Subject: Suction-side pool cleaner for our web shop

Hello,

We sell pool equipment online to owners of private pools, and want our own automatic cleaner that works on the suction of the owner's pump. It should wander over floor and walls by itself and send leaves, silt and sand up the hose. We expect to sell 30,000 a year.

Many of our customers have small pumps. It must run on 76 L/min with no more than 0.3 bar of suction at the cleaner, behind about 8 m of sectional hose. The hose has a 32 mm bore and a push-on cuff of 38 mm, and it must not twist up. Anything up to 20 mm that gets into the cleaner must come out at the hose. It works in chlorinated water and strong sun, and must not mark a vinyl liner.

People lift these things out by the hose, so allow for a pull of 150 N along it. Swimmers will knock whatever stands out, with about 30 N.

Parcels are thrown about, and "it stopped working" is the usual reason for a return. The packed cleaner should survive a 0.8 m drop. It may be packed partly taken apart if the customer can finish it without tools, and a blockage must also be cleared without tools. The carton is 760 × 470 × 190 mm inside, and the cleaner should weigh no more than 2 kg.

We aim at a works cost of 16 euros, without hose, carton and tooling. Our maker is an injection moulder with a small lathe and saw shop and simple plastic welders. His machines can't unscrew a core from a mould, and he has no foundry. Assembly is by hand.

Please send us a proposal.

Kind regards,
Product manager, pool equipment

---

**What a small pump gives**

At 76 L/min (0.00127 m³/s) and 0.3 bar the water brings at most 38 W. That is plenty for a crawling cleaner, so power isn't the problem. The problem is to turn flow into steps with little that can wear or jam, while a 20 mm ball still gets through.

A turbine with geared feet is the first candidate. Six vanes with 20 mm gaps at their roots need a hub about 44 mm across, and 20 mm vanes make the wheel about 84 mm. It would fit, but it brings shafts, bearings and a gear train that run in sand, and 16 euros leaves little for them. A flexing diaphragm has fewer pieces, but the piece that does the work is also the one that tires. I choose a loose wedge, a hammer, that rocks between two seats and stops the water in one passage after the other. It has no shaft, spring or seal.

**Why there are two passages**

With a single passage, each beat would stop the whole hose. Its 8 m of water carry 1000 × 8 × 0.00127 = 10 N s. With two passages, one is always open and the hose keeps flowing. Only the column beside the 345 mm divider stops, which carries at most 0.44 N s. That should be enough to jolt a 1.65 kg cleaner a small step. The body leans at 48 degrees, so the jolt pushes it forward and also eases the foot off the floor.

The divider is a 3.5 mm PP strip. At 0.3 bar over a 45 mm span it sees 0.03 × 45² / 8 = 7.6 N mm per mm of length, or 3.7 MPa. Each beat adds a pulse to this, so fatigue has still to be worked out.

**Getting the hammer off its seat**

The hammer is 95 mm long and swings 16 degrees. Its round tip, of 4 mm radius, rocks in a socket at the end of the divider. Flow through an open chamber would hold it on its seat. A cover with two sharp-edged 21 mm ports cures that: the seated hammer bares one port, and the jet lowers the pressure on that side. At 3.7 m/s the velocity head is 6.7 kPa. With a sharp edge the loss may reach 2.6 times that, about 0.17 bar, which leaves 0.13 bar for the rest of the way. I estimate 0.1 to 0.25 N m off either seat and 3 to 5 beats a second at 76 L/min. Both must be tested in water.

The ports can't grow much, since a larger port weakens the jet. They can't shrink either, because of the 20 mm ball.

**Holding to a wall without sticking**

A skirt 420 mm across holds low pressure under the foot. I estimate 0.3 kPa, which over the 320 mm circle where it meets the floor gives 24 N. The cleaner weighs only a few newtons in water, so friction can carry it on a wall.

If all the water had to enter under the skirt, the suction would draw it flat, shut its pleats and stick the cleaner down. Two intakes in the front of the head, each 17 by about 27 mm, therefore take roughly half the flow. The skirt is soft TPU, 3 mm thick, with 16 lobes and three pleats on each, so that its rim can spread when it meets a wall. It turns freely on a foot pad of harder TPU. Only these two rest on the liner.

**Turning upright again**

A stainless bar, 28 mm in diameter and 51.2 mm long, weighs 252 g and pulls down with 2.2 N in water. Lead would be heavier in the same room, but it needs casting and the maker has no foundry. He can saw bar.

Weight alone is simpler, but more steel eats into the 2 kg, and it always pulls at the same place on the body. A hollow PP float on a hinged arm can swing from ahead of the foot's centre to behind it, and lifts with 0.12 L of air: 1.2 N at 172 mm, or 0.2 N m with the arm level. It swings 95 degrees, from the tube to a stop on its bracket.

A 30 N knock on the float gives 5.2 N m at that stop. Two dogs at a mean radius of 9.25 mm take 280 N each, which is about 17 MPa on their faces. Three pairs of ribs inside the float line up its halves, so that both dogs bear. One dog alone would see 35 MPa, too much for PP.

**The hose and its pull**

The spigot tapers from 38.9 mm at the nut to 37.8 mm, so a 38 mm cuff wedges on it before it reaches the nut. The spigot's flange turns between an HDPE washer and a screwed nut, so the hose can unwind. At 150 N the flange bears on the nut with about 0.8 MPa. There is no seal, since a leak only draws in pool water.

The nut needs a thread that is too deep to strip off a core. It is moulded plain and threaded on the lathe. The two pivot caps are tapped in a jig for the same reason. All other fastenings are snaps, welds or a pressed pin, which keeps machining off the other moulded pieces.

**A half-metre tube in one piece**

Two welded shells would be simpler to mould, but would leave two seams of about 450 mm along the tube to weld and check for leaks. Instead, the body is one PP moulding: two mould halves form the outside, and one long core draws out through the mouth. This asks for taper all the way, 0.95 degrees on the upper and lower faces and 0.55 on the sides, and no undercut inside. The divider therefore slides in afterwards, in tapered grooves.

At 30,000 a year every plastic piece is moulded. The PP and ASA are UV-stabilised, and the TPU is a polyether grade for wet use. Acetal is left out because chlorine attacks it. Only the brass pin and the M5 stainless axle are bought finished. There are no cables.

**Assembly and clearing**

Divider, hammer and cover go in through the mouth, then washer, spigot and nut at the top. The weight is shut between two spin-welded caps. Bump strip, bracket, float and axle follow, and last the skirt and the snap-on foot pad.

The customer snaps off the pad to fit the skirt. For a blockage he takes off both, then pinches two tabs on the cover; its four studs draw in, and cover and hammer come out.

**Check against the brief**

- 76 L/min at 0.3 bar: to be tested, as are start, beat and step.
- Floor and walls: wandering, wall grip and righting are all untested, and need trials in a pool.
- 20 mm ball: met from the mouth to the hose; the narrowest place is the 21 mm port. The gates under the foot pad are only 9.75 mm high, however, so thicker debris that lies outside them stays out.
- Hose: the 38 mm cuff fits and the swivel turns endlessly. Met in layout; its drag under suction is to be measured.
- 150 N pull: met in flange, nut and thread. One turn of thread alone shears at 150 / (π × 43.6 × 2.2) = 0.5 MPa and the nut's 3 mm lip at 0.4 MPa, while PP yields near 30 MPa. The cuff's own grip is to be tested.
- 30 N knock: to be tested, above all sideways and with uneven dogs. If one dog can end up bearing alone, both must be made larger.
- Chlorine, sun and liner: served by the materials; to be tested over a season.
- 0.8 m drop: to be tested. Two gussets spread the weight's blow over the tube.
- Carton: met. The head is 687 × 160 × 154 mm, and the 18 mm high, 420 mm wide skirt lies flat under it, 172 mm in all.
- Mass: met, at an estimated 1.65 kg.
- No tools: met by layout; the pad's snap force is to be tested.
- 30,000 a year: served by moulding. The lathe work on every nut is the price of having no unscrewing core.
- 16 euros: not costed; material, machine time and handwork must be added up before release. The hammer drive, the one-piece body and the few bought parts serve it.

Two weak spots remain. A strong pump may still draw the skirt flat, by my estimate somewhere above 100 L/min. The buyer must name the largest flow, and the intakes may have to grow. The nut has no lock and relies on being tightened against the collar; it needs a catch, which isn't in the model yet.

design.py (build123d, millimetres) builds the pieces and their assembly, and ends with product, the parts list, where each made piece names the folder of its shop programs. Its other words: bodies: what moves as one, the first standing still; joins: how the copies of a body hold; joints: a tree, each at 0 in the pose drawn; holds_by: the pair that keeps a setting, or hand, or load; stops: copies that meet at the end of a range; order: each copy with the way it comes from, and how far; show: about six seconds of the product at work; comes_out: pulls right out; yearly: how many are made in a year; spec: the ratings, loads, sizes and flows of such a product; lead: screwed in along its way. Part 1 of 2:

FILE: design.py
"""Suction-driven pool cleaner: a hammer rocks between two passages, and each stopped water column jolts it on a step."""

import functools
import math

from build123d import *


DRAFT, LEAST_DRAFT = 1, 0.6
WALL = 3
PLAY = 0.25
LEAD_IN = 0.5

# The body and its fittings are drawn along the body: x runs up to the hose, z stands square to its upper face.
LEAN, AXIS_HEIGHT = 48, 8

# Tube: both pairs of faces taper, so that one long core draws out through the mouth.
TUBE_START, TUBE_END = 84, 538
TUBE_HALF_DEPTH, DEPTH_TAPER = 28.5, 0.95
TUBE_HALF_WIDTH, WIDTH_TAPER = 22.5, 0.55
TUBE_CROWN, TUBE_BEVEL_Y, TUBE_BEVEL_Z, TUBE_ROUND = 1.6, 6, 11, 6
COLLAR_END, COLLAR_W, COLLAR_DEPTH = 550, 46, 54
RIB_XS, RIB_T, RIB_HALF_WIDTH, RIB_HALF_DEPTH = (519, 532), 4, 27, 23
SIDE_WALL = 3.8
GROOVE_END, GROOVE_W, GROOVE_DEPTH, GROOVE_STEP_X, GROOVE_STEP = 524, 4.2, 1.7, 184, 1.5
RAIL_NECK, RAIL_BEAD, RAIL_H, RAIL_SHOULDER, RAIL_MARGIN = 3, 4.6, 4.2, 2, 3

# Head: x; y and z of the upper corner; z of the crown; y and z of the widest point and of the lower corner; z of the keel.
HEAD_ROWS = [
    (-45, 35.5, 41, 51, 61, 3, 35, -39, -40.4),
    (98, 32.5, 39, 41.5, 33.4, 1, 32.8, -37.4, -38.8),
    (190, 29, 38, 40, 29.6, 1, 29, -36, -37.4),
]
HEAD_ROUND, CHEEK_WALL, CHEEK_BEVEL, HEAD_SPAN = 3.6, 3.6, 2.5, 66
MARK_X, MARK_ZS, MARK_D, MARK_Y = 103, (26, -19), 7, 32.3
SIDE_HOLE_X, SIDE_HOLE_ZS, SIDE_HOLE_D = 78, (20, -13), 8
INTAKE_X, INTAKE_Z, INTAKE_L, INTAKE_DEPTH, INTAKE_ROUND, KEEL_W = 69, -33, 17, 10, 2, 10

# Foot: x and heights are taken on the floor.
OCTAGON_AF, OCTAGON_ROUND, OCTAGON_Z, OCTAGON_T = 154, 22, 18.5, 4
OVAL_Z, OVAL_T, FLANGE_ROUND, OCTAGON_BLEND = 44.3, 3.4, 1, 1.5
OVAL = [(-37, 0), (18, 55), (91, 42), (99, 32), (102, 0)]
SIDE_OPENING = [(51, 25.5), (59, 25.5), (61, 38)]
FOOT_D, FOOT_Z, FOOT_BEAD, FOOT_BEAD_Z = 135, 14, 1.1, 16.5
FOOT_RECESS = [(19.2, 1.8, 126.4), (13, -1.4, 131.6)]  # height, x and diameter

# Hammer, its chamber, the divider between the two passages, and the cover
SEAT_ANGLE = 19
CHAMBER_X, CHAMBER_W, CHAMBER_TAPER = 83, 59.6, 1.8
HAMMER_X, HAMMER_TIP_R, HAMMER_REACH, HAMMER_W, HAMMER_WEDGE, HAMMER_TAPER = 175, 4, 91, 58.2, 22, 2
HAMMER_WALL, HAMMER_END_WALL, HAMMER_RIB_X, DIMPLE_D, DIMPLE_DEPTH, DIMPLE_PITCH = 3.8, 7.5, -55, 10, 5, 17
SOCKET_R = HAMMER_TIP_R + 0.3
DIVIDER_T, DIVIDER_EDGE, DIVIDER_PLAY, DIVIDER_SIDE_PLAY, SOCKET_LIP, SOCKET_L = 3.5, 2.4, 0.15, 0.3, 1.5, 12
COVER_W, COVER_T, COVER_DEPTH, COVER_TOP, COVER_FOOT, COVER_ROUND = 63, 4, 12, 36, -18, 10
PORT_D, PORT_PITCH, PLATE_RIB_PITCH, PLATE_RIB_H, FRAME_GAP, WEB_W = 21, 38, 64, 4.5, 2, 12
TAB_Y, TAB_T, TAB_W, TAB_L = 16, 3, 16, 28
STUD_D, STUD_TIPS, STUD_RAMP = 4, (34.5, 35.6), 30

# Swivel
THREAD_ROOT, THREAD_DEPTH, THREAD_PITCH, THREAD_TURNS, THREAD_FOOT, THREAD_ANGLE = 43.6, 1.6, 4, 3, 2.2, 30
NUT_GROOVE_W, NUT_THREAD_L, RELIEF_L, RELIEF_D = 1.8, 14, 6, 47.5
BOSS_END, NOSE_D, BOSS_BORE, JOURNAL_D, PILOT_L = 568, 42, 37, 36, 11
WASHER_T, FLANGE_T, FLANGE_D, END_PLAY, NUT_PLAY, FLANGE_PLAY = 1.5, 2.5, 43, 0.8, 0.25, 0.35
NUT_L, NUT_D, NUT_WAIST_D, NUT_TOP_D, NUT_ROUND = 38, 56, 53.5, 49, 4
FLUTES, FLUTE_R, FLUTE_START, FLUTE_FLOOR, FLUTE_SLOPE = 12, 4.5, 12, 26.3, 5.5
# The spigot takes the 38 mm push-on cuff of a 32 mm (1 1/4 in) sectional pool hose.
# The cuff starts freely, meets 38 mm 7 mm down the taper, and is 0.7 mm tight while still 8 mm off the nut.
SPIGOT_END, SPIGOT_D, SPIGOT_TIP_D = 628, 39, 37.8
SPIGOT_BORE = 32

# Float, arms and bracket
PIVOT_X, PIVOT_Z, PIN_X = 172, 40.5, 147
PIVOT_TUBE_D, PIVOT_TUBE_L, PIN_TUBE_D, PIN_TUBE_L, BRACKET_W, BRACKET_TOP = 14, 53, 13, 46, 30, 4
PIN_D, PIN_L = 5, 45
AXLE_D, AXLE_PITCH, AXLE_L, BRACKET_WALL = 5, 0.8, 70, 2.5
LUG_W, LUG_R, LUG_T, LUG_RIB_T = 16, 4.5, 2.5, 3.4
ARM_L, FLOAT_D, FLOAT_L, FLOAT_ROUND = 172, 50, 84, 5
FLOAT_SEAM_D = 49.3  # drafted from the blade
FLOAT_WALL, FLOAT_WELD_STOCK, BEAD_ROOM = 2.4, 0.6, 2
KEYS, KEY_SPAN, KEY_T, KEY_H, KEY_L, KEY_PLAY = 3, 9, 1.2, 5.5, 7, 0.1
EYE_D, EYE_L, BLADE_T, BLADE_RIB_T, BLADE_RIB_HS = 18, 9.5, 3.6, 3.8, (5.5, 7.5)
BLADE = [(0, -8.5), (164, -22), (158, 18), (127, 6), (0, 8.5)]
KNOB_AT, KNOB_D, KNOB_H, KNOB_BORE = (133, -7), 13, 8.5, 7
ARM_SWING, STOP_FACE, STOP_ARC, STOP_L, STOP_R, DOG_ARC, DOG_BEVEL = 95, -15, 55, 6, 11, 65, 2.5
CAP_AF, CAP_T, CAP_DOME, CAP_DIMPLE_D, CAP_DIMPLE_DEPTH = 19.5, 4, 1.2, 6, 0.8
HUB_D, HUB_PILOT, CAP_TAP_DRILL, CAP_DRILL_DEPTH, CAP_TAP_DEPTH = 10.5, 3, 4.2, 14.3, 13

# Weight pod
POD_X, POD_Z, POD_D, POD_L, POD_CONE, POD_RING_L = 128, -55, 35, 52, 9, 14
FIN_X, FIN_T = 169, 3.2
GUSSET_PITCH, GUSSET_W, GUSSET_Z = 26, 30, -41
POD_SPIGOT_D, POD_SPIGOT_L, POD_WALL, POD_WELD_STOCK = 31.8, 6, 1.8, 0.6
BALLAST_D, BALLAST_L = 28, 51.2

# Bump strip: distance along it, and height over the tube's lower face.
STRIP_X, STRIP_W, STRIP_ROUND = 172, 10, 2
STRIP = [(0, 8), (226, 8), (276, 22), (316, 22), (354, 10)]
STRIP_FLOOR, POCKET_X, POCKETS, POCKET_PITCH, POCKET_L = 3, 292, 15, 8, 6.2

# Skirt and foot pad
SKIRT_D, VALLEY_D, LOBES, LOBE_R, SKIRT_T, SKIRT_TURN = 420, 365, 16, 24, 3, 18
SKIRT_HUB_Z, SKIRT_HUB_D, SKIRT_CONE_D = 12.5, 164, 320
SKIRT_PLAY, SKIRT_BEAD_W = 0.6, 4
PLEATS, PLEAT_PITCH, PLEAT_H, PLEAT_SLIT, PLEAT_WALL, PLEAT_START, PLEAT_DRAFT = 3, 12, 10.5, 3.6, 1.8, 100, 5
PAD_WALL, PAD_FLANGE_D, MOUTH_D, RUNNERS, RUNNER_T = 2.5, 160, 92, 12, 4


def tan(angle):
    return math.tan(math.radians(angle))


def polar(r, angle):
    return r * math.cos(math.radians(angle)), r * math.sin(math.radians(angle))


def half_depth(x):
    return TUBE_HALF_DEPTH + (TUBE_END - x) * tan(DEPTH_TAPER)


def half_width(x):
    return TUBE_HALF_WIDTH + (TUBE_END - x) * tan(WIDTH_TAPER)


def groove_size(x, step=0):
    """Half the span over the divider's two grooves, and half their height."""
    return half_width(x) - SIDE_WALL + GROOVE_DEPTH, GROOVE_W / 2 + step + (GROOVE_END - x) * tan(WIDTH_TAPER)


def divider_size(x, step=0):
    w, h = groove_size(x, step)
    return w - DIVIDER_SIDE_PLAY, h - DIVIDER_PLAY


def both_sides(half):
    """An outline that is symmetric about its second axis, from one half of it."""
    return [*half, *[(-a, b) for a, b in reversed(half) if a]]


BODY = Pos(0, 0, AXIS_HEIGHT) * Rot(0, -LEAN, 0)
FLOOR = Plane(BODY.inverse())
FLOOR_SIDE = Plane(FLOOR.origin, FLOOR.x_dir, -FLOOR.y_dir)
STRIP_SEAT = Pos(STRIP_X, 0, -half_depth(STRIP_X)) * Rot(0, -DEPTH_TAPER, 0)
STRIP_L = STRIP[-1][0]
NOSE_END = COLLAR_END + NUT_L - WALL - END_PLAY - FLANGE_T - WASHER_T
SPIGOT_X = NOSE_END + WASHER_T
THREAD_D = THREAD_ROOT + 2 * THREAD_DEPTH
THREAD_CREST = THREAD_FOOT - 2 * THREAD_DEPTH * tan(THREAD_ANGLE / 2)
NUT_THREAD_D = THREAD_D + 2 * NUT_PLAY
# The nut's groove begins a turn before its rim, and bears under the body's thread when the nut is home on the collar.
NUT_GROOVE_Z = (NUT_GROOVE_W - THREAD_CREST) / 2 + NUT_PLAY * tan(THREAD_ANGLE / 2) - 0.05 - THREAD_PITCH
PIVOT_Y = PIVOT_TUBE_L / 2
BLADE_Y = PIVOT_Y + 2 * PLAY
HUB_L = HUB_PILOT + EYE_L + FLOAT_WELD_STOCK + 3 * PLAY
COVER_X = CHAMBER_X - WALL
STUD_X = SIDE_HOLE_X - COVER_X - (SIDE_HOLE_D - STUD_D) / 2 + PLAY
PAD_D = FOOT_D + 2 * (PLAY + PAD_WALL)
# The float lies on the tube, and the hammer on its lower seat.
ARM_REST = math.degrees(math.asin((FLOAT_SEAM_D / 2 - PIVOT_Z + half_depth(PIVOT_X)) / ARM_L)) - DEPTH_TAPER
HAMMER_REST = SEAT_ANGLE - HAMMER_WEDGE / 2 + math.degrees((SOCKET_R - HAMMER_TIP_R) / HAMMER_REACH)


def tube_section(x, side=0, face=0):
    """Flat sides, crowned faces and bevelled corners, set in by the walls."""
    w, h = half_width(x) - side, half_depth(x) - face
    a, b, c = w - TUBE_BEVEL_Y + face / 4, h - TUBE_CROWN, h - TUBE_BEVEL_Z + face / 2
    with BuildSketch(Plane.YZ.offset(x)) as section:
        with BuildLine():
            ThreePointArc((-a, b), (0, h), (a, b))
            Polyline((a, b), (w, c), (w, -c), (a, -b))
            ThreePointArc((a, -b), (0, -h), (-a, -b))
            Polyline((-a, -b), (-w, -c), (-w, c), (-a, b))
        make_face()
        fillet(section.vertices(), TUBE_ROUND - face)
    return section.sketch


def oval_section(section, x, width, depth):
    """An oval with an arc for each edge of the tube's section, to blend it into."""
    with BuildSketch(Plane.YZ.offset(x)) as oval:
        with BuildLine():
            for edge in section.edges():
                points = [Vector(p.Y, p.Z) / math.hypot(2 * p.Y / width, 2 * p.Z / depth) for p in edge.positions((0, 0.5, 1))]
                ThreePointArc(*points)
        make_face()
    return oval.sketch


def head_section(row, wall=0):
    x, uy, uz, crown, wy, wz, ly, lz, keel = row
    uy, uz, crown, wy, ly, lz, keel = uy - wall, uz - wall, crown - wall, wy - wall, ly - wall, lz + wall, keel + wall
    with BuildSketch(Plane.YZ.offset(x)) as section:
        with BuildLine():
            ThreePointArc((-uy, uz), (0, crown), (uy, uz))
            ThreePointArc((uy, uz), (wy, wz), (ly, lz))
            ThreePointArc((ly, lz), (0, keel), (-ly, lz))
            ThreePointArc((-ly, lz), (-wy, wz), (-uy, uz))
        make_face()
        fillet(section.vertices(), max(HEAD_ROUND - wall, WALL / 2))
    return section.sketch


def wedge(tip_r, angle, length):
    """A wedge with a round tip about the origin, opening toward -x."""
    x, z = polar(tip_r, 90 - angle)
    end = z + (length + x) * tan(angle)
    with BuildSketch() as outline:
        with BuildLine():
            ThreePointArc((x, z), (tip_r, 0), (x, -z))
            Polyline((x, -z), (-length, -end), (-length, end), (x, z))
        make_face()
    return outline.sketch


def sector(inner, outer, start, end):
    with BuildSketch() as outline:
        with BuildLine():
            a = CenterArc((0, 0), inner, start, end - start)
            b = CenterArc((0, 0), outer, start, end - start)
            Line(a @ 0, b @ 0)
            Line(a @ 1, b @ 1)
        make_face()
    return outline.sketch


def cheek_bevel():
    """What is taken off the edge of each cheek's wedge."""
    (x0, y0), (x1, y1) = [row[:2] for row in HEAD_ROWS[1:]]
    lean, r, length = math.degrees(math.atan2(y0 - y1, x1 - x0)), SOCKET_R + CHEEK_WALL, HAMMER_X - SIDE_HOLE_X + WALL
    cheek = Plane(Pos(HAMMER_X, y1 + (x1 - HAMMER_X) * tan(lean), 0) * Rot(0, 0, -lean) * Rot(-90, 0, 0))
    with BuildPart() as bevel:
        with BuildSketch(cheek.offset(-CHEEK_BEVEL)):
            add(wedge(2 * r, SEAT_ANGLE, length))
        extrude(amount=3 * CHEEK_BEVEL)
        for level in -CHEEK_BEVEL, 2 * CHEEK_BEVEL:
            with BuildSketch(cheek.offset(level)):
                add(wedge(r - (CHEEK_BEVEL + level) * tan(40), SEAT_ANGLE, length + 1))
        loft(ruled=True, mode=Mode.SUBTRACT)
        mirror(about=Plane.XZ)
    return bevel.part


@functools.cache
def head(wall=0):
    """The flared head, whose cheeks run out in the wedge of the hammer's seats; with a wall, the room inside it."""
    with BuildPart() as part:
        for a, b in zip(HEAD_ROWS, HEAD_ROWS[1:]):
            loft([head_section([u + (v - u) * k / 4 for u, v in zip(a, b)], wall) for k in range(5)])
        with BuildSketch(Plane.XZ):
            with Locations((HAMMER_X, 0)):
                add(wedge(SOCKET_R if wall else SOCKET_R + CHEEK_WALL, SEAT_ANGLE, HAMMER_X + OCTAGON_AF / 2))
        extrude(amount=HEAD_SPAN, both=True, taper=0 if wall else DRAFT, mode=Mode.INTERSECT)
        if not wall:
            add(cheek_bevel(), mode=Mode.SUBTRACT)
            # Two round ejector marks on each cheek
            with BuildSketch(Plane.XZ.offset(MARK_Y)):
                with Locations(*[(MARK_X, z) for z in MARK_ZS]):
                    Circle(MARK_D / 2)
            marks = extrude(amount=WALL, taper=-5 * DRAFT, mode=Mode.SUBTRACT)
            mirror(marks, about=Plane.XZ, mode=Mode.SUBTRACT)
    return part.part


@functools.cache
def tube():
    with BuildPart() as part:
        end = tube_section(TUBE_END)
        loft([tube_section(TUBE_START), end, oval_section(end, COLLAR_END, COLLAR_W, COLLAR_DEPTH)], ruled=True)
    return part.part


def flange(outline, z, t):
    """A level flange that thins toward both sides, for the draft of the mould's halves."""
    with BuildPart() as part:
        with BuildSketch(FLOOR.offset(z - t)):
            add(outline)
        extrude(amount=3 * t)
        with BuildSketch(FLOOR_SIDE):
            with Locations((0, z + t / 2)):
                Rectangle(2 * OCTAGON_AF, t)
        extrude(amount=OCTAGON_AF / 2 + t, taper=LEAST_DRAFT, mode=Mode.INTERSECT)
        fillet([e for e in part.edges() if abs((e @ 0.5).Y) > 1 and abs((e % 0.5).dot(FLOOR.z_dir)) < 0.5], FLANGE_ROUND)
        mirror(about=Plane.XZ)
    return part.part


def thread(d, crest, start, turns, draft=0):
    """The turns of the swivel's stub trapezoidal right-hand thread about z: the body's ridge, or the nut's groove."""
    r, root, flank = d / 2, THREAD_ROOT / 2, (d - THREAD_ROOT) / 2 * tan(THREAD_ANGLE / 2)
    top, foot = crest / 2, crest / 2 + flank
    with BuildPart() as turn:
        with BuildSketch(Plane.XZ):
            with Locations((0, start)):
                Polygon((root - LEAD_IN, -foot), (root, -foot), (r - crest * tan(draft), -top), (r, top), (root, foot), (root - LEAD_IN, foot), align=None)
        sweep(path=Edge.make_helix(THREAD_PITCH, THREAD_PITCH, root, center=(0, 0, start)), is_frenet=True)
    return [Pos(0, 0, k * THREAD_PITCH) * turn.part for k in range(turns)]


def pod_gussets():
    """Two cross ribs that spread a knock on the weight over the tube's lower face."""
    neck, top = POD_RING_L / 2 - LEAD_IN, WALL / 2 - half_depth(POD_X)
    with BuildPart() as gussets:
        with BuildSketch(Plane.XZ):
            with Locations((POD_X, POD_Z)):
                with GridLocations(GUSSET_PITCH, 0, 2, 1):
                    Rectangle(WALL, POD_D, align=(Align.CENTER, Align.MIN))
        extrude(amount=GUSSET_W, both=True, taper=LEAST_DRAFT)
        with BuildSketch(Plane.YZ.offset(POD_X)):
            Polygon(*both_sides([(neck, POD_Z + WALL), (neck, GUSSET_Z), (GUSSET_W / 2, top)]), align=None)
        extrude(amount=GUSSET_PITCH, both=True, mode=Mode.INTERSECT)
    return gussets.part


@functools.cache
def body_skin():
    """The body's outside, as the two halves of its mould form it."""
    with BuildSketch() as octagon:
        flat, corner = OCTAGON_AF / 2, OCTAGON_AF / 2 * tan(22.5)
        peak = flat + corner * tan(DRAFT)
        Polygon(*both_sides([(corner, -flat), (flat, -corner), (peak, 0), (flat, corner), (corner, flat)]), align=None)
        fillet([v for v in octagon.vertices() if abs(v.Y) > 1], OCTAGON_ROUND)
    with BuildSketch() as oval:
        with BuildLine():
            way = polar(1, 90 - DRAFT)
            for a, b in zip(OVAL, OVAL[1:]):
                way = TangentArc(a, b, tangent=way) % 1
            mirror(about=Plane.XZ)
        make_face()
    pod_plane = Plane((POD_X, 0, POD_Z), (0, 1, 0), (0, 0, -1))
    pod_axis = Axis(pod_plane.origin, pod_plane.x_dir)
    with BuildPart() as skin:
        # Head, both flanges, and the round foot with its bead
        add(head())
        split(bisect_by=FLOOR.offset(OCTAGON_Z + OCTAGON_T / 2))
        add(flange(octagon.sketch, OCTAGON_Z, OCTAGON_T))
        fillet(skin.edges(Select.NEW), OCTAGON_BLEND)
        add(flange(oval.sketch, OVAL_Z, OVAL_T))
        with BuildSketch(FLOOR_SIDE):
            r, top = FOOT_D / 2, OCTAGON_Z + OCTAGON_T / 3
            Polygon((0, FOOT_Z), (r - LEAD_IN, FOOT_Z), (r + FOOT_BEAD, FOOT_BEAD_Z - 1), (r + FOOT_BEAD, FOOT_BEAD_Z - 0.4), (r, FOOT_BEAD_Z), (r, top), (0, top), align=None)
        revolve(axis=Axis(FLOOR.origin, FLOOR.z_dir))
        # Tube, with two ribs on each side
        add(tube())
        with BuildSketch(Plane.XZ):
            with Locations(*[(x, 0) for x in RIB_XS]):
                RectangleRounded(RIB_T, 2 * RIB_HALF_DEPTH, 1.5)
        extrude(amount=RIB_HALF_WIDTH, both=True, taper=DRAFT)
        # Threaded boss for the swivel nut
        with BuildSketch(Plane.XY):
            r, nose = THREAD_ROOT / 2, NOSE_D / 2
            Polygon((COLLAR_END, 0), (NOSE_END, 0), (NOSE_END, nose), (BOSS_END + WALL, nose), (BOSS_END, r), (COLLAR_END, r), align=None)
        revolve(axis=Axis.X)
        for turn in thread(THREAD_D, THREAD_CREST, COLLAR_END + THREAD_PITCH, THREAD_TURNS, 2 * DRAFT):
            add(turn, rotation=(0, 90, 0))
        # Beaded rail for the bump strip
        with BuildSketch(Plane(STRIP_SEAT * Plane.YZ.offset(RAIL_MARGIN).location)):
            neck, bead = RAIL_NECK / 2, RAIL_BEAD / 2
            Polygon(*both_sides([(0, -RAIL_H), (neck - 0.3, 0.1 - RAIL_H), (bead, 1 - RAIL_H), (bead, -RAIL_SHOULDER - 0.4), (neck, -RAIL_SHOULDER), (neck, 1)]), align=None)
        extrude(amount=STRIP_L - 2 * RAIL_MARGIN)
        # Lug for the float bracket: two wide eyes, each on a cross rib, and a web between them
        with BuildSketch(Plane.XZ):
            with Locations((PIN_X, PIVOT_Z), (PIVOT_X, PIVOT_Z)):
                Circle(LUG_R)
                Rectangle(LUG_RIB_T, 2 * LUG_R, align=(Align.CENTER, Align.MAX))
        extrude(amount=LUG_W / 2, both=True, taper=LEAST_DRAFT)
        with BuildSketch(Plane.XZ):
            with Locations((PIVOT_X, PIVOT_Z)):
                Rectangle(PIVOT_X - PIN_X, 2 * LUG_R, align=Align.MAX)
        extrude(amount=LUG_T / 2, both=True)
        with BuildSketch(Plane.XZ):
            with Locations((PIN_X, PIVOT_Z), (PIVOT_X, PIVOT_Z)):
                Circle((PIN_D + PLAY) / 2)
        extrude(amount=LUG_W / 2, both=True, taper=-LEAST_DRAFT, mode=Mode.SUBTRACT)
        # Fin, gussets and ring of the weight pod
        add(pod_gussets())
        with BuildSketch(Plane.XZ):
            x, z = polar(POD_D / 2 - LEAD_IN, -LEAN)
            back = POD_X - BALLAST_D / 2
            Polygon((back, 1 - half_depth(back)), (back, POD_Z), (POD_X + x, POD_Z + z), (FIN_X, 1 - half_depth(FIN_X)), align=None)
        extrude(amount=FIN_T / 2, both=True, taper=DRAFT)
        with BuildSketch(pod_plane):
            r, y, s = POD_D / 2, POD_RING_L / 2, POD_SPIGOT_D / 2
            end = y + POD_SPIGOT_L
            Polygon(*both_sides([(end, 0), (end, s - 0.4), (end - LEAD_IN, s - POD_SPIGOT_L * tan(DRAFT)), (y, s), (y, r), (0, r + y * tan(DRAFT))]), align=None)
        revolve(axis=pod_axis)
        with BuildSketch(pod_plane):
            r = BALLAST_D / 2 + PLAY / 2
            Polygon(*both_sides([(end, 0), (end, r + 0.4), (end - LEAD_IN, r + end * tan(LEAST_DRAFT)), (0, r)]), align=None)
        revolve(axis=pod_axis, mode=Mode.SUBTRACT)
        # Holes for the cover's studs, and the side openings of the mouth
        with BuildSketch(Plane.XZ):
            with Locations(*[(SIDE_HOLE_X, z) for z in SIDE_HOLE_ZS]):
                Circle(SIDE_HOLE_D / 2 - LEAD_IN)
        extrude(amount=HEAD_SPAN * 0.7, both=True, taper=-DRAFT, mode=Mode.SUBTRACT)
        with BuildSketch(FLOOR_SIDE) as opening:
            Polygon(*SIDE_OPENING, align=None)
            fillet(opening.vertices(), 1)
        extrude(amount=HEAD_SPAN * 0.8, both=True, taper=-LEAST_DRAFT, mode=Mode.SUBTRACT)
        # Two intakes in the front wall, between the flanges, keep the suction from drawing the skirt flat; the keel between them guides the cover in
        with BuildSketch(Plane.XZ.offset(KEEL_W / 2)):
            with Locations((INTAKE_X, INTAKE_Z)):
                RectangleRounded(INTAKE_L, INTAKE_DEPTH, INTAKE_ROUND, align=(Align.CENTER, Align.MAX))
        intake = extrude(amount=HEAD_SPAN / 2, taper=-DRAFT, mode=Mode.SUBTRACT)
        mirror(intake, about=Plane.XZ, mode=Mode.SUBTRACT)
    return skin.part


@functools.cache
def body_bore():
    """The water's way: mouth, chamber, tube with the divider's grooves, and outlet."""
    with BuildPart() as bore:
        add(head(WALL))
        # Flat cheeks guide the hammer, and begin with the shoulders on which the cover lies
        with BuildSketch():
            y, run = CHAMBER_W / 2, HEAD_ROWS[-1][0] - CHAMBER_X
            Polygon((CHAMBER_X, y), (CHAMBER_X + run, y - run * tan(CHAMBER_TAPER)), (CHAMBER_X + run, HEAD_SPAN), (CHAMBER_X, HEAD_SPAN), align=None)
            mirror(about=Plane.XZ)
        extrude(amount=HEAD_SPAN, both=True, mode=Mode.SUBTRACT)
        end, shoulder = tube_section(TUBE_END, SIDE_WALL, WALL), COLLAR_END - WALL + LEAD_IN
        loft([tube_section(TUBE_START + 2, SIDE_WALL, WALL), end, oval_section(end, shoulder, BOSS_BORE + 0.15, COLLAR_DEPTH - 2 * WALL + LEAD_IN)], ruled=True)
        with BuildSketch(Plane.XY):
            r, j = BOSS_BORE / 2, JOURNAL_D / 2
            Polygon((shoulder, 0), (NOSE_END + WALL, 0), (NOSE_END + WALL, j), (BOSS_END + WALL, j + PLAY / 2), (BOSS_END, r - PLAY), (shoulder, r), align=None)
        revolve(axis=Axis.X)
        # The grooves step down just behind the hammer's tip, where the divider stops
        for start, stop, step in (HAMMER_X - SOCKET_L, GROOVE_STEP_X, GROOVE_STEP), (GROOVE_STEP_X, GROOVE_END, 0):
            for x in start, stop:
                with BuildSketch(Plane.YZ.offset(x)):
                    Rectangle(*[2 * size for size in groove_size(x, step)])
            loft(ruled=True)
        # The foot is cored out along the body's axis
        for z, x, d in FOOT_RECESS:
            with BuildSketch(FLOOR.offset(z)):
                with Locations((x, 0)):
                    Circle(d / 2)
        loft(ruled=True)
    return bore.part


def make_body():
    with BuildPart() as body:
        add(body_skin())
        add(body_bore(), mode=Mode.SUBTRACT)
    return body.part


def make_divider():
    """A strip whose edges slide in the grooves until its shoulders meet their steps; its lower end is the hammer's socket. Drawn about the hammer's pivot."""
    with BuildPart() as divider:
        for start, stop, step in (HAMMER_X + SOCKET_LIP, GROOVE_STEP_X, GROOVE_STEP), (GROOVE_STEP_X, GROOVE_END - WALL, 0):
            for x in start, stop:
                w, h = divider_size(x, step)
                inside, lean, t = w - DIVIDER_EDGE, h * tan(DRAFT), DIVIDER_T / 2
                with BuildSketch(Plane.YZ.offset(x - HAMMER_X)):
                    Polygon(*both_sides([(inside - lean, -t), (inside, -h), (w - lean, -h), (w, 0), (w - lean, h), (inside, h), (inside - lean, t)]), align=None)
            loft(ruled=True)
        with BuildSketch(Plane.XZ):
            h = SOCKET_R + PLAY
            Polygon((SOCKET_LIP, -h), (SOCKET_R, -h), (SOCKET_L, -1), (SOCKET_L, 1), (SOCKET_R, h), (SOCKET_LIP, h), align=None)
        extrude(amount=divider_size(GROOVE_STEP_X)[0] - DIVIDER_EDGE / 2, both=True)
        Cylinder(SOCKET_R, 2 * HAMMER_W, rotation=(90, 0, 0), mode=Mode.SUBTRACT)
    return divider.part


def hammer_pockets():
    with BuildSketch() as pockets:
        tip_r = WALL / 2
        with Locations((-(HAMMER_WALL + tip_r - HAMMER_TIP_R) / tan(HAMMER_WEDGE / 2), 0)):
            add(wedge(tip_r, HAMMER_WEDGE / 2, HAMMER_REACH))
        Circle(HAMMER_REACH - HAMMER_END_WALL, mode=Mode.INTERSECT)
        with Locations((HAMMER_RIB_X, 0)):
            Rectangle(WALL, HAMMER_W, mode=Mode.SUBTRACT)
        fillet([v for v in pockets.vertices() if v.X < HAMMER_RIB_X + WALL], 1.5)
    return pockets.sketch


def make_hammer():
    """A wedge that rocks on its round tip, cored from both sides, with six dimples in its end.
    The gap to the cheeks widens with the flow, from 0.6 to 0.9 mm, so that grit which enters also leaves."""
    with BuildPart() as hammer:
        with BuildSketch(Plane.XZ):
            add(wedge(HAMMER_TIP_R, HAMMER_WEDGE / 2, HAMMER_REACH + 1))
            Circle(HAMMER_REACH, mode=Mode.INTERSECT)
        extrude(amount=HAMMER_W, both=True)
        with BuildSketch(Plane.YZ.offset(hammer.vertices().sort_by(Axis.Z)[-1].X)):
            Rectangle(HAMMER_W, HAMMER_REACH)
        extrude(amount=HAMMER_REACH + 2 * HAMMER_TIP_R, both=True, taper=HAMMER_TAPER, mode=Mode.INTERSECT)
        with BuildSketch(Plane.XZ.offset(HAMMER_WALL / 2)):
            add(hammer_pockets())
        pockets = extrude(amount=HAMMER_W / 2, taper=-LEAST_DRAFT, mode=Mode.SUBTRACT)
        mirror(pockets, about=Plane.XZ, mode=Mode.SUBTRACT)
        with BuildSketch(Plane.YZ.offset(-HAMMER_REACH)):
            with GridLocations(DIMPLE_PITCH, DIMPLE_PITCH, 3, 2):
                Circle(DIMPLE_D / 2)
        extrude(amount=DIMPLE_DEPTH, taper=5, mode=Mode.SUBTRACT)
    return hammer.part


def cover_gap():
    """The gap between the cover's plate and its frame, which opens from the web toward both sides."""
    with BuildPart() as gap:
        with BuildSketch(Plane.XZ.offset(WEB_W / 2)):
            Rectangle(FRAME_GAP, 2 * COVER_W, align=(Align.MAX, Align.CENTER))
        extrude(amount=COVER_W, taper=-LEAST_DRAFT)
        mirror(about=Plane.XZ)
    return gap.part


def make_cover():
    """A plate that lies on the cheeks' shoulders and keeps the hammer in. The seated hammer bares one of its two ports, whose jet draws it off that seat.
    A sprung frame behind the plate has its studs in the side holes: a pinch on its two tabs, from the mouth, springs the bow and draws in all four."""
    out, frame = COVER_W / 2, Plane.YZ.offset(-FRAME_GAP)
    a, b = HEAD_ROWS[:2]
    rows = [[u + (v - u) * (x - a[0]) / (b[0] - a[0]) for u, v in zip(a, b)] for x in (COVER_X, CHAMBER_X)]
    with BuildPart() as cover:
        # Plate, which fills the head, with a sharp-edged port for each passage
        loft([head_section([x - COVER_X, *sizes], WALL + PLAY) for x, *sizes in rows], ruled=True)
        split(bisect_by=Plane.XY.offset(COVER_TOP), keep=Keep.BOTTOM)
        with BuildSketch(Plane.YZ):
            with GridLocations(0, PORT_PITCH, 1, 2):
                Circle(PORT_D / 2)
        extrude(amount=WALL, taper=-5 * DRAFT, mode=Mode.SUBTRACT)
        # A rib across each end, clear of the hammer's swing
        with BuildSketch(Plane.YZ.offset(WALL)):
            with GridLocations(0, PLATE_RIB_PITCH, 1, 2):
                RectangleRounded(HAMMER_W, WALL, 1)
        extrude(amount=PLATE_RIB_H, taper=DRAFT)
        # Bow and legs, on a web at the middle of the bow
        with BuildSketch(Plane.YZ):
            with Locations((0, COVER_TOP - COVER_T / 2)):
                Rectangle(WEB_W, COVER_T)
        extrude(amount=-FRAME_GAP)
        with BuildSketch(frame):
            with Locations((0, COVER_TOP)):
                RectangleRounded(COVER_W, 2 * COVER_W, COVER_ROUND, align=(Align.CENTER, Align.MAX))
            with Locations((0, COVER_TOP - COVER_T)):
                RectangleRounded(COVER_W - 2 * COVER_T, 2 * COVER_W, COVER_ROUND - COVER_T, align=(Align.CENTER, Align.MAX), mode=Mode.SUBTRACT)
            with Locations((0, COVER_FOOT)):
                Rectangle(2 * COVER_W, 2 * COVER_W, align=(Align.CENTER, Align.MAX), mode=Mode.SUBTRACT)
        extrude(amount=-COVER_DEPTH, taper=DRAFT)
        # Tabs, on ears that set them in from the wall by a finger's width
        with BuildSketch(frame):
            with GridLocations(TAB_Y + out - LEAD_IN, 0, 2, 1):
                RectangleRounded(out - LEAD_IN - TAB_Y, TAB_W, 1)
        extrude(amount=-COVER_T, taper=LEAST_DRAFT)
        with BuildSketch(frame):
            with GridLocations(2 * TAB_Y + TAB_T, 0, 2, 1):
                RectangleRounded(TAB_T, TAB_W, 1)
        extrude(amount=-TAB_L, taper=LEAST_DRAFT)
        # Studs, ramped in front; they lie at the back of their holes, with room to dip as the bow bends
        for z, tip in zip(SIDE_HOLE_ZS, STUD_TIPS):
            with BuildPart(mode=Mode.PRIVATE) as stud:
                with BuildSketch(Plane.XZ.offset(1 - out)):
                    with Locations((STUD_X, z)):
                        Circle(STUD_D / 2)
                extrude(amount=-2 * STUD_D, taper=LEAST_DRAFT)
                with BuildSketch(Plane.XY.offset(z)):
                    back, ramp = STUD_X - STUD_D, -FRAME_GAP - STUD_X
                    Polygon((back, 0), (-FRAME_GAP, 0), (-FRAME_GAP, tip - ramp * tan(STUD_RAMP)), (STUD_X, tip), (back, tip - STUD_D * tan(DRAFT)), align=None)
                extrude(amount=STUD_D, both=True, mode=Mode.INTERSECT)
                mirror(about=Plane.XZ)
            add(stud.part)
        add(cover_gap(), mode=Mode.SUBTRACT)
    return cover.part


def make_thrust_washer():
    with BuildPart() as washer:
        with BuildSketch():
            Circle(FLANGE_D / 2 - PLAY)
            Circle(JOURNAL_D / 2, mode=Mode.SUBTRACT)
        extrude(amount=WASHER_T)
    return washer.part


def make_spigot():
    """Its flange turns between the thrust washer and the nut, and its pilot in the body's outlet."""
    length, bore, pilot = SPIGOT_END - SPIGOT_X, SPIGOT_BORE / 2, JOURNAL_D / 2 - PLAY
    with BuildPart() as spigot:
        with BuildSketch(Plane.XZ) as profile:
            Polygon((bore, 0), (bore + PILOT_L * tan(LEAST_DRAFT), -PILOT_L), (pilot - PILOT_L * tan(LEAST_DRAFT), -PILOT_L), (pilot, 0), (FLANGE_D / 2, 0), (FLANGE_D / 2, FLANGE_T),
                    (SPIGOT_D / 2, FLANGE_T), (SPIGOT_TIP_D / 2, length), (bore + length * tan(LEAST_DRAFT), length), align=None)
            fillet(profile.vertices().group_by(Axis.Y)[2].sort_by(Axis.X)[0], 0.6)
            fillet(profile.vertices().group_by(Axis.Y)[-1].sort_by(Axis.X)[-1], 0.8)
            chamfer(profile.vertices().group_by(Axis.Y)[0].sort_by(Axis.X)[-1], LEAD_IN)
        revolve()
    return spigot.part


def nut_blank():
    neck, shoulder, room, mouth = SPIGOT_D / 2 + PLAY, NUT_L - WALL, FLANGE_D / 2 + FLANGE_PLAY, NUT_THREAD_D / 2 + LEAD_IN
    bore = room + shoulder * tan(LEAST_DRAFT)
    with BuildPart() as flute:
        with BuildSketch(Plane.XZ):
            with Locations((0, NUT_L / 2)):
                SlotCenterToCenter(NUT_L, 2 * FLUTE_R, rotation=90)
            split(bisect_by=Plane.YZ)
        revolve()
    with BuildPart() as nut:
        with BuildSketch(Plane.XZ) as profile:
            with BuildLine():
                ThreePointArc((NUT_D / 2, 0), (NUT_WAIST_D / 2, NUT_L / 2), (NUT_TOP_D / 2, NUT_L))
                Polyline((NUT_TOP_D / 2, NUT_L), (neck, NUT_L), (neck, shoulder + 0.3), (neck + 0.3, shoulder), (room, shoulder), (bore, mouth - bore), (mouth, 0), (NUT_D / 2, 0))
            make_face()
            fillet([v for v in profile.vertices() if abs(v.Y - shoulder) < 0.01 and v.X > neck + 1], FLANGE_PLAY)
            fillet(profile.vertices().group_by(Axis.Y)[-1].sort_by(Axis.X)[-1], NUT_ROUND)
        revolve()
        with PolarLocations(FLUTE_FLOOR + FLUTE_R, FLUTES):
            with Locations(Pos(0, 0, FLUTE_START) * Rot(0, -FLUTE_SLOPE, 0)):
                add(flute.part, mode=Mode.SUBTRACT)
    return nut.part


def make_swivel_nut():
    with BuildPart() as nut:
        add(nut_blank())
        # Relief and thread, too deep to strip off a core and so cut on the lathe
        with Locations((0, 0, NUT_THREAD_L + RELIEF_L / 2)):
            Cylinder(RELIEF_D / 2, RELIEF_L, mode=Mode.SUBTRACT)
        for turn in thread(NUT_THREAD_D, NUT_GROOVE_W, NUT_GROOVE_Z, THREAD_TURNS + 2):
            add(turn, mode=Mode.SUBTRACT)
    return nut.part


def lug_slot():
    with BuildPart() as slot:
        with BuildSketch(Plane.XZ):
            span, r = PIVOT_X - PIN_X, LUG_R + PLAY
            foot = r + 2 * LUG_R * tan(DRAFT)
            with Locations((0, 0), (-span, 0)):
                Circle(r)
            Polygon((r, 0), (-span - r, 0), (-span - foot, -2 * LUG_R), (foot, -2 * LUG_R), align=None)
        extrude(amount=LUG_W, both=True)
        with BuildSketch(Plane.XY.offset(LUG_R + LEAD_IN)):
            Rectangle(3 * (PIVOT_X - PIN_X), LUG_W + PLAY)
        extrude(amount=-PIVOT_TUBE_D, taper=-LEAST_DRAFT, mode=Mode.INTERSECT)
    return slot.part


def make_float_bracket():
    """Two cross tubes on a saddle that straddles the body's lug. Drawn about the float's pivot."""
    span = PIVOT_X - PIN_X
    with BuildPart() as bracket:
        with BuildSketch(Plane.XZ):
            Circle(PIVOT_TUBE_D / 2)
        extrude(amount=PIVOT_Y, both=True)
        with BuildSketch(Plane.XZ):
            with Locations((-span, 0)):
                Circle(PIN_TUBE_D / 2)
        extrude(amount=PIN_TUBE_L / 2, both=True)
        fillet([e for e in bracket.edges().filter_by(GeomType.CIRCLE) if e.arc_center.X < -1], 1)
        with BuildSketch() as saddle:
            with Locations((-span / 2, 0)):
                Rectangle(span, BRACKET_W)
        extrude(amount=BRACKET_TOP, taper=2 * DRAFT)
        extrude(saddle.sketch, amount=-PIVOT_TUBE_D, taper=DRAFT)
        # Stops for the arms' backward swing, ahead of the pivot between the blades
        with BuildSketch(Plane.XZ.offset(PIVOT_Y)):
            add(sector(PIVOT_TUBE_D / 2 - 1, STOP_R, STOP_FACE, STOP_FACE + STOP_ARC))
        stop = extrude(amount=-STOP_L)
        mirror(stop, about=Plane.XZ)
        # The underside fits the tube's crown, and is cored out round the lug
        with Locations((-PIVOT_X, 0, -PIVOT_Z)):
            add(tube(), mode=Mode.SUBTRACT)
        with BuildSketch(Plane.XY.offset(BRACKET_TOP - BRACKET_WALL)):
            with Locations((-span / 2, 0)):
                RectangleRounded(span - PIVOT_TUBE_D, BRACKET_W - 2 * BRACKET_WALL, 1)
        extrude(amount=-PIVOT_TUBE_D, taper=-DRAFT, mode=Mode.SUBTRACT)
        add(lug_slot(), mode=Mode.SUBTRACT)
        # Bores for the pin, the axle and the caps' hubs
        with BuildSketch(Plane.YX):
            r, hub = (AXLE_D + PLAY) / 2, (HUB_D + PLAY) / 2
            Polygon(*both_sides([(PIVOT_Y, 0), (PIVOT_Y, hub + 0.3), (PIVOT_Y - 0.3, hub), (PIVOT_Y - HUB_PILOT, hub), (PIVOT_Y - HUB_PILOT, r + LEAD_IN), (0, r)]), align=None)
        revolve(axis=Axis.Y, mode=Mode.SUBTRACT)
        with BuildSketch(Plane.YX):
            r, y = PIN_D / 2, PIN_TUBE_L / 2
            with Locations((0, -span)):
                Polygon(*both_sides([(y, 0), (y, r + LEAD_IN), (y - LEAD_IN, r)]), align=None)
        revolve(axis=Axis((-span, 0, 0), (0, 1, 0)), mode=Mode.SUBTRACT)
    return bracket.part


def float_keys(side):
    """Three pairs of ribs in each cup. The left's reach between the right's, inside the ring of the hot plate, and put the arms in line."""
    wall, floor = FLOAT_D / 2 - FLOAT_WALL, (FLOAT_L - FLOAT_WALL) / 2
    span, tip = (KEY_SPAN, -KEY_L) if side > 0 else (KEY_SPAN + 2 * (KEY_T + KEY_PLAY), BEAD_ROOM + LEAD_IN)
    with BuildPart() as keys:
        with BuildSketch(Plane.XZ.offset(-side * floor)):
            with Locations((ARM_L, 0)):
                with PolarLocations(wall, KEYS):
                    with GridLocations(0, span, 1, 2):
                        Rectangle(2 * KEY_H, KEY_T + 2 * (floor - tip) * tan(LEAST_DRAFT))
        extrude(amount=floor - tip, dir=(0, -side, 0), taper=LEAST_DRAFT)
        chamfer(keys.edges().group_by(Axis((0, 0, 0), (0, side, 0)))[0], KEY_T / 4)
        with BuildSketch(Plane.XY):
            free, sunk = wall - BEAD_ROOM, wall + LEAD_IN
            outline = [(0, -KEY_L - 1), (free - LEAD_IN, -KEY_L - 1), (free, BEAD_ROOM), (sunk, BEAD_ROOM), (sunk, floor - WALL), (wall - WALL, floor + 1), (0, floor + 1)]
            Polygon(*[(ARM_L + a, side * b) for a, b in outline], align=None)
        revolve(axis=Axis((ARM_L, 0, 0), (0, 1, 0)), mode=Mode.INTERSECT)
    return keys.part


def float_half(side):
    """Half of the float with its arm, about the pivot; side is 1 on the left and -1 on the right. The stock on its rim, beyond y = 0, melts in the weld."""
    def level(y):
        return Plane.XZ.offset(-side * y)

    def turned(points):
        return [(ARM_L + a, side * b) for a, b in points]

    out, r, end, rim = Vector(0, side, 0), FLOAT_D / 2, FLOAT_L / 2, -FLOAT_WELD_STOCK
    float_axis = Axis((ARM_L, 0, 0), (0, 1, 0))
    with BuildPart() as half:
        # Blade with its knob, rib and eye
        with BuildSketch(level(BLADE_Y)):
            Polygon(*BLADE, align=None)
        extrude(amount=BLADE_T, dir=out, taper=3 * DRAFT)
        with BuildSketch(level(BLADE_Y + BLADE_T)):
            with Locations(KNOB_AT):
                Circle(KNOB_D / 2)
        extrude(amount=KNOB_H, dir=out, taper=3 * DRAFT)
        fillet(half.edges().filter_by(GeomType.CIRCLE).sort_by(Axis((0, 0, 0), out))[-1], WALL)
        rib = Plane((0, side * (BLADE_Y + BLADE_T), 0), out, (KNOB_AT[0], 0, KNOB_AT[1]))
        for along, h in zip((0, ARM_L - r / 2), BLADE_RIB_HS):
            with BuildSketch(rib.offset(along)):
                root, crest = BLADE_RIB_T / 2, BLADE_RIB_T / 2 - h * tan(DRAFT)
                Polygon((-LEAD_IN, -root), (h, -crest), (h, crest), (-LEAD_IN, root), align=None)
        loft(ruled=True)
        with BuildSketch(level(BLADE_Y)):
            Circle(EYE_D / 2)
        extrude(amount=EYE_L, dir=out, taper=DRAFT)
        with BuildSketch(level(BLADE_Y)):
            with Locations(KNOB_AT):
                Circle(KNOB_BORE / 2)
        extrude(amount=KNOB_H, dir=out, taper=3 * DRAFT, mode=Mode.SUBTRACT)
        with BuildSketch(Plane.XY):
            bore, top = HUB_D / 2 + PLAY, BLADE_Y + EYE_L
            Polygon(*[(a, side * b) for a, b in [(0, BLADE_Y), (bore, BLADE_Y), (bore + 0.1, top - LEAD_IN), (bore + 0.1 + LEAD_IN, top), (0, top)]], align=None)
        revolve(axis=Axis.Y, mode=Mode.SUBTRACT)
        # Dog that swings under the pivot to the bracket's stop, bevelled to clear the tube
        face = STOP_FACE - ARM_REST - ARM_SWING
        dog = sector(PIVOT_TUBE_D / 2 + 2 * PLAY, STOP_R, face - DOG_ARC, face)
        with BuildSketch(level(BLADE_Y)):
            add(dog)
        extrude(amount=STOP_L, dir=-out, taper=LEAST_DRAFT)
        with BuildSketch(level(BLADE_Y)):
            add(dog)
        extrude(amount=WALL, dir=out, taper=DRAFT)
        with BuildSketch(Plane.XY):
            tip = BLADE_Y - STOP_L
            Polygon(*[(a, side * b) for a, b in [(STOP_R - DOG_BEVEL, tip), (STOP_R, tip), (STOP_R, tip + DOG_BEVEL)]], align=None)
        revolve(axis=Axis.Y, mode=Mode.SUBTRACT)
        # Cup, widest at the blade, where the mould parts
        with BuildSketch(Plane.XY) as cup:
            Polygon(*turned([(0, rim), (FLOAT_SEAM_D / 2, rim), (r, BLADE_Y), (r - PLAY, end), (0, end)]), align=None)
            fillet([v for v in cup.vertices() if abs(v.Y) > end - 1 and v.X > ARM_L + 1], FLOAT_ROUND)
        revolve(axis=float_axis)
        inner, floor = r - FLOAT_WALL, end - FLOAT_WALL
        with BuildSketch(Plane.XY) as room:
            Polygon(*turned([(0, rim), (inner, rim), (inner - 0.3, BLADE_Y / 2), (inner - 0.5, BLADE_Y), (inner - 0.8, floor), (0, floor)]), align=None)
            fillet([v for v in room.vertices() if abs(v.Y) > BLADE_Y + 1 and v.X > ARM_L + 1], FLOAT_ROUND - FLOAT_WALL)
        revolve(axis=float_axis, mode=Mode.SUBTRACT)
        add(float_keys(side))
    return half.part


def make_left_float_half():
    return float_half(1)


def make_right_float_half():
    return float_half(-1)


def cap_blank():
    """An eight-sided grip on a hub, which is the journal of the arm's eye."""
    with BuildPart() as cap:
        with BuildSketch(Plane.XY.offset(HUB_L)) as grip:
            RegularPolygon(CAP_AF / 2, 8, major_radius=False, rotation=22.5)
            fillet(grip.vertices(), 1.5)
        extrude(amount=CAP_T + 1, taper=LEAST_DRAFT)
        dome = (CAP_AF**2 / 4 + CAP_DOME**2) / (2 * CAP_DOME)
        with Locations((0, 0, HUB_L + CAP_T - dome)):
            Sphere(dome, rotation=(90, 0, 0), mode=Mode.INTERSECT)
        with BuildSketch(Plane.XY.offset(HUB_L + CAP_T)):
            Circle(CAP_DIMPLE_D / 2)
        extrude(amount=-CAP_DIMPLE_DEPTH, taper=10, mode=Mode.SUBTRACT)
        with BuildSketch(Plane.XZ):
            r = HUB_D / 2
            Polygon((0, 0), (r - 0.1 - LEAD_IN, 0), (r - 0.13, LEAD_IN), (r, HUB_L), (0, HUB_L), align=None)
        revolve()
    return cap.part


def make_pivot_cap():
    with BuildPart() as cap:
        add(cap_blank())
        # Tapped M5 for the axle
        with BuildSketch(Plane.XZ):
            r, drill = AXLE_D / 2, CAP_TAP_DRILL / 2
            Polygon((0, 0), (r, 0), (r, CAP_TAP_DEPTH), (drill, CAP_TAP_DEPTH), (drill, CAP_DRILL_DEPTH), (0, CAP_DRILL_DEPTH + drill / tan(59)), align=None)
        revolve(mode=Mode.SUBTRACT)
    return cap.part


def rod(d, length):
    """A bought pin or threaded rod, from z = 0 down."""
    with BuildPart() as part:
        Cylinder(d / 2, length, align=(Align.CENTER, Align.CENTER, Align.MAX))
        chamfer(part.edges().filter_by(GeomType.CIRCLE), LEAD_IN)
    return part.part


def make_bracket_pin():
    return rod(PIN_D, PIN_L)


def make_axle():
    return rod(AXLE_D, AXLE_L)


def make_ballast():
    with BuildPart() as ballast:
        Cylinder(BALLAST_D / 2, BALLAST_L)
    return ballast.part


def make_pod_cap():
    """Runs on a spigot of the body's ring while its rim is spin-welded to the shoulder, and shuts the ballast in.
    The rim's outer ridge, beyond z = 0, melts into the trap inside it."""
    r, bore, barrel = POD_D / 2, POD_SPIGOT_D / 2 + 0.05, (POD_L - POD_RING_L) / 2
    lean, tip = barrel * tan(DRAFT), barrel + POD_CONE
    slant = POD_WALL * math.hypot(r, POD_CONE) / r
    with BuildPart() as cap:
        with BuildSketch(Plane.XZ) as profile:
            rim = [(bore, POD_WELD_STOCK), (bore + LEAD_IN, POD_WELD_STOCK), (r - LEAD_IN, -POD_WELD_STOCK), (r, -POD_WELD_STOCK)]
            Polygon(*rim, (r - lean, barrel), (0, tip), (0, tip - slant), (bore - lean, barrel - slant / 2), align=None)
            fillet([v for v in profile.vertices() if abs(v.Y - barrel) < 0.01], WALL)
            fillet([v for v in profile.vertices() if abs(v.Y - barrel + slant / 2) < 0.01], 1)
        revolve()
    return cap.part

def strip_channel():
    """The strip's channel, whose lips close behind the rail's bead. Pockets core out the hump, and the webs between them tie its walls together."""
    neck, bead, floor = RAIL_NECK / 2 + 0.05, RAIL_BEAD / 2 + 0.1, RAIL_H + PLAY
    with BuildPart() as channel:
        with BuildSketch(Plane.XY.offset(LEAD_IN - floor)):
            with Locations((POCKET_X, 0)):
                with GridLocations(POCKET_PITCH, 0, POCKETS, 1):
                    RectangleRounded(POCKET_L, RAIL_BEAD - 1, 1)
        extrude(amount=-max(h for _, h in STRIP), taper=LEAST_DRAFT)
        with BuildSketch(Plane.XZ):
            Polygon(*[(x, STRIP_FLOOR - h) for x, h in STRIP], (STRIP_L, 1), (0, 1), align=None)
        extrude(amount=STRIP_W, both=True, mode=Mode.INTERSECT)
        with BuildSketch(Plane.YZ.offset(RAIL_MARGIN - PLAY)):
            Polygon(*both_sides([(bead - 0.1, -floor), (bead, -RAIL_SHOULDER - 0.35), (neck, 0.05 - RAIL_SHOULDER), (neck, -LEAD_IN), (neck + LEAD_IN, 0)]), align=None)
        extrude(amount=STRIP_L - 2 * (RAIL_MARGIN - PLAY))
    return channel.part


def make_bump_strip():
    with BuildPart() as strip:
        with BuildSketch():
            RectangleRounded(STRIP_L, STRIP_W, WALL, align=(Align.MIN, Align.CENTER))
        extrude(amount=-STRIP_W - max(h for _, h in STRIP), taper=LEAST_DRAFT)
        with BuildSketch(Plane.XZ) as side:
            Polygon(*[(x, -h) for x, h in STRIP], (STRIP_L, 1), (0, 1), align=None)
            fillet([v for v in side.vertices() if 1 < v.X < STRIP_L - 1], 3 * STRIP_W)
        extrude(amount=STRIP_W, both=True, mode=Mode.INTERSECT)
        fillet([e for e in strip.edges() if max((e @ 0).Z, (e @ 1).Z) < -1], STRIP_ROUND)
        add(strip_channel(), mode=Mode.SUBTRACT)
    return strip.part


def skirt_outline():
    """Round lobes with round valleys between them, and the hole that runs on the foot pad."""
    step, tip, valley = 360 / LOBES, SKIRT_D / 2, VALLEY_D / 2
    c, k = tip - LOBE_R, math.cos(math.radians(step / 2))
    valley_r = (c * c + valley**2 - 2 * c * valley * k - LOBE_R**2) / (2 * (LOBE_R + c * k - valley))
    meet = Vector(c, 0) + (Vector(*polar(valley + valley_r, step / 2)) - Vector(c, 0)).normalized() * LOBE_R
    r, a = meet.length, math.degrees(math.atan2(meet.Y, meet.X))
    with BuildSketch() as outline:
        with BuildLine():
            for n in range(LOBES):
                ThreePointArc(polar(r, n * step - a), polar(tip, n * step), polar(r, n * step + a))
                ThreePointArc(polar(r, n * step + a), polar(valley, (n + 0.5) * step), polar(r, (n + 1) * step - a))
        make_face()
        Circle(PAD_D / 2 + SKIRT_PLAY, mode=Mode.SUBTRACT)
    return outline.sketch


@functools.cache
def skirt_form(lift, wall):
    """All that lies under one face of the skirt: a low cone, with three pleats on each lobe that let the rim spread."""
    rim, foot, top = SKIRT_D / 2 + 2 * WALL, PLEAT_SLIT / 2 + wall, PLEAT_H - PLEAT_WALL + wall
    r = foot - top * tan(PLEAT_DRAFT)
    with BuildPart() as pleat:
        with BuildSketch(Plane.YZ.offset(PLEAT_START)):
            with BuildLine():
                Polyline((-r, top - r), (-foot, -1), (foot, -1), (r, top - r))
                ThreePointArc((r, top - r), (0, top - 0.1), (-r, top - r))
            make_face()
        extrude(amount=rim - WALL - PLEAT_START)
    with BuildPart() as form:
        with BuildSketch(Plane.XZ):
            Polygon((0, -WALL), (rim, -WALL), (rim, lift), (SKIRT_CONE_D / 2, lift), (SKIRT_HUB_D / 2, SKIRT_HUB_Z + lift), (0, SKIRT_HUB_Z + lift), align=None)
        revolve()
        with PolarLocations(0, LOBES):
            with GridLocations(0, PLEAT_PITCH, 1, PLEATS):
                add(pleat.part)
    return form.part


@functools.cache
def skirt_top():
    """The skirt's upper face and rim, with the bead round its hole that runs under the body's flange."""
    with BuildPart() as top:
        with BuildSketch(Plane.XY.offset(-1)):
            add(skirt_outline())
        extrude(amount=OCTAGON_Z + 1)
        add(skirt_form(SKIRT_T, PLEAT_WALL), mode=Mode.INTERSECT)
        with BuildSketch(Plane.XZ):
            r, z, crest = PAD_D / 2 + SKIRT_PLAY, SKIRT_HUB_Z + SKIRT_T, OCTAGON_Z - SKIRT_PLAY
            Polygon((r, z), (r + SKIRT_BEAD_W + 1, z), (r + SKIRT_BEAD_W, crest), (r, crest), align=None)
        revolve()
        with BuildSketch(Plane.XZ):
            Polygon((0, SKIRT_HUB_Z), (r + LEAD_IN, SKIRT_HUB_Z), (r + 0.1, SKIRT_HUB_Z + LEAD_IN), (r, crest), (0, crest), align=None)
        revolve(mode=Mode.SUBTRACT)
    return top.part


def make_skirt():
    with BuildPart() as skirt:
        add(skirt_top())
        add(skirt_form(0, 0), mode=Mode.SUBTRACT)
    return skirt.part


def make_foot_pad():
    """Snaps over the round foot. Its barrel carries the skirt, and water and dirt pass between the runners of its sole, at their full height."""
    bore, barrel, rim, mouth = FOOT_D / 2 + 0.05, PAD_D / 2, PAD_FLANGE_D / 2, MOUTH_D / 2
    top, shelf, under = OCTAGON_Z - PLAY, SKIRT_HUB_Z - PLAY, SKIRT_HUB_Z - PAD_WALL - PLAY
    with BuildPart() as pad:
        with BuildSketch(Plane.XZ):
            Polygon((mouth, under), (rim - 0.1, under), (rim, shelf), (barrel, shelf), (barrel - 0.1, top - LEAD_IN),
                    (barrel - 0.1 - LEAD_IN, top), (bore + LEAD_IN, top), (bore, top - LEAD_IN), (bore, FOOT_BEAD_Z), (bore + FOOT_BEAD, FOOT_BEAD_Z - 0.4), (bore + FOOT_BEAD, FOOT_BEAD_Z - 1),
                    (bore, FOOT_Z), (bore - PAD_WALL, FOOT_Z), (bore - PAD_WALL - 0.2, SKIRT_HUB_Z), (mouth, SKIRT_HUB_Z), align=None)
        revolve()
        with BuildSketch(Plane.XY.offset(under)):
            with PolarLocations((mouth + rim) / 2, RUNNERS):
                SlotOverall(rim - mouth - 2, RUNNER_T)
        extrude(amount=-under, taper=DRAFT)
    return pad.part


def on_body(x, y, z):
    return list((BODY * Pos(x, y, z)).position)


if __name__ == "__main__":
    along = Rot(0, 90, 0)
    pivot = BODY * Pos(PIVOT_X, 0, PIVOT_Z)
    arm = pivot * Rot(0, -ARM_REST, 0)
    pod = BODY * Pos(POD_X, 0, POD_Z)
    sides = [Rot(90, 0, 0), Rot(-90, 0, 0)]
    pivot_cap, pod_cap = make_pivot_cap(), make_pod_cap()
    assembly = Compound(children=[
        BODY * make_body(),  # Body-1
        BODY * Pos(HAMMER_X, 0, 0) * make_divider(),  # Divider-1
        BODY * Pos(HAMMER_X, 0, 0) * Rot(0, -HAMMER_REST, 0) * make_hammer(),  # Hammer-1
        BODY * Pos(COVER_X, 0, 0) * make_cover(),  # Chamber cover-1
        BODY * Pos(NOSE_END, 0, 0) * along * make_thrust_washer(),  # Thrust washer-1
        BODY * Pos(SPIGOT_X, 0, 0) * along * make_spigot(),  # Swivel spigot-1
        BODY * Pos(COLLAR_END, 0, 0) * along * make_swivel_nut(),  # Swivel nut-1
        pod * sides[0] * make_ballast(),  # Ballast-1
        *[pod * side * Pos(0, 0, POD_RING_L / 2 + POD_WELD_STOCK) * pod_cap for side in sides],  # Pod cap
        BODY * STRIP_SEAT * make_bump_strip(),  # Bump strip-1
        pivot * make_float_bracket(),  # Float bracket-1
        BODY * Pos(PIN_X, -PIN_L / 2, PIVOT_Z) * sides[0] * make_bracket_pin(),  # Bracket pin-1
        arm * Pos(0, FLOAT_WELD_STOCK, 0) * make_left_float_half(),  # Left float half-1
        arm * Pos(0, -FLOAT_WELD_STOCK, 0) * make_right_float_half(),  # Right float half-1
        pivot * Pos(0, -AXLE_L / 2, 0) * sides[0] * make_axle(),  # Axle-1
        *[pivot * side * Pos(0, 0, PIVOT_Y - HUB_PILOT) * pivot_cap for side in sides],  # Pivot cap
        Rot(0, 0, SKIRT_TURN) * make_skirt(),  # Skirt-1
        Pos(0, 0, 0) * make_foot_pad(),  # Foot pad-1
    ])

WHITE, BLUE, NAVY = "#f3f2f7 plastic", "#0c1ec8 plastic", "#0a1240 plastic"
UP_BODY = [polar(1, LEAN)[0], 0, polar(1, LEAN)[1]]
DOWN_BODY = [-v for v in UP_BODY]
OVER_BODY = [-UP_BODY[2], 0, UP_BODY[0]]
UNDER_BODY = [-v for v in OVER_BODY]
HAMMER_SWING = 2 * HAMMER_REST
BEATS = 24

product = {
    "name": "Suction pool cleaner",
    "yearly": 30000,
    # All plastics are UV-stabilised and bear chlorinated water; the TPU is a polyether grade, Shore 80 A in skirt and strip and 55 D in hammer and pad
    "pieces": {
        "Body": {"folder": "body", "material": "PP", "finish": WHITE},
        "Divider": {"folder": "divider", "material": "PP", "finish": WHITE},
        "Hammer": {"folder": "hammer", "material": "TPU", "finish": BLUE},
        "Chamber cover": {"folder": "chamber_cover", "material": "PP", "finish": NAVY},
        "Thrust washer": {"folder": "thrust_washer", "material": "HDPE", "finish": WHITE},
        "Swivel spigot": {"folder": "swivel_spigot", "material": "ASA", "finish": BLUE},
        "Swivel nut": {"folder": "swivel_nut", "material": "PP", "finish": BLUE},
        "Ballast": {"folder": "ballast", "material": "stainless steel 316", "finish": "stainless steel"},
        "Pod cap": {"folder": "pod_cap", "material": "PP", "finish": BLUE},
        "Bump strip": {"folder": "bump_strip", "material": "TPU", "finish": BLUE},
        "Float bracket": {"folder": "float_bracket", "material": "PP", "finish": WHITE},
        "Bracket pin": {"bought": f"grooved pin {PIN_D} x {PIN_L}, brass, ISO 8740", "material": "brass", "finish": "brass", "grams": 7.5},
        "Left float half": {"folder": "left_float_half", "material": "PP", "finish": WHITE},
        "Right float half": {"folder": "right_float_half", "material": "PP", "finish": WHITE},
        "Axle": {"bought": f"threaded rod M{AXLE_D} x {AXLE_L}, A4-70, with a nylon locking patch at each end, DIN 267-28", "material": "stainless steel 316", "finish": "stainless steel", "grams": 8.7,
                 "threads": [{"male": True, "d": AXLE_D, "pitch": AXLE_PITCH, "from": [0, 0, 0], "to": [0, 0, -AXLE_L]}]},
        "Pivot cap": {"folder": "pivot_cap", "material": "ASA", "finish": BLUE},
        "Skirt": {"folder": "skirt", "material": "TPU", "finish": BLUE},
        "Foot pad": {"folder": "foot_pad", "material": "TPU", "finish": WHITE},
    },
    "bodies": {
        "body": ["Body-1"],
        "skirt": ["Skirt-1"],
        "hammer": ["Hammer-1"],
        "float": ["Left float half-1", "Right float half-1"],
        "spigot": ["Swivel spigot-1"],
        "nut": ["Swivel nut-1"],
    },
    "joins": [
        ["Chamber cover-1", "Body-1", "snap"],
        # The welded pieces stand on their melt stock, as in the welder. When it has melted, the ballast has 0.2 mm at each end and each arm 0.5 mm to the bracket
        ["Pod cap-1", "Body-1", "weld"],  # spun by a rubber-lined driver on its cone
        ["Pod cap-2", "Body-1", "weld"],
        ["Left float half-1", "Right float half-1", "weld"],  # on a hot plate, closed to a stop, trimmed and leak-tested
        ["Bump strip-1", "Body-1", "snap"],
        ["Foot pad-1", "Body-1", "snap"],
        ["Bracket pin-1", "Float bracket-1", "press"],  # it grips by the ridges of its grooves, 5.25 mm across, which aren't drawn
    ],
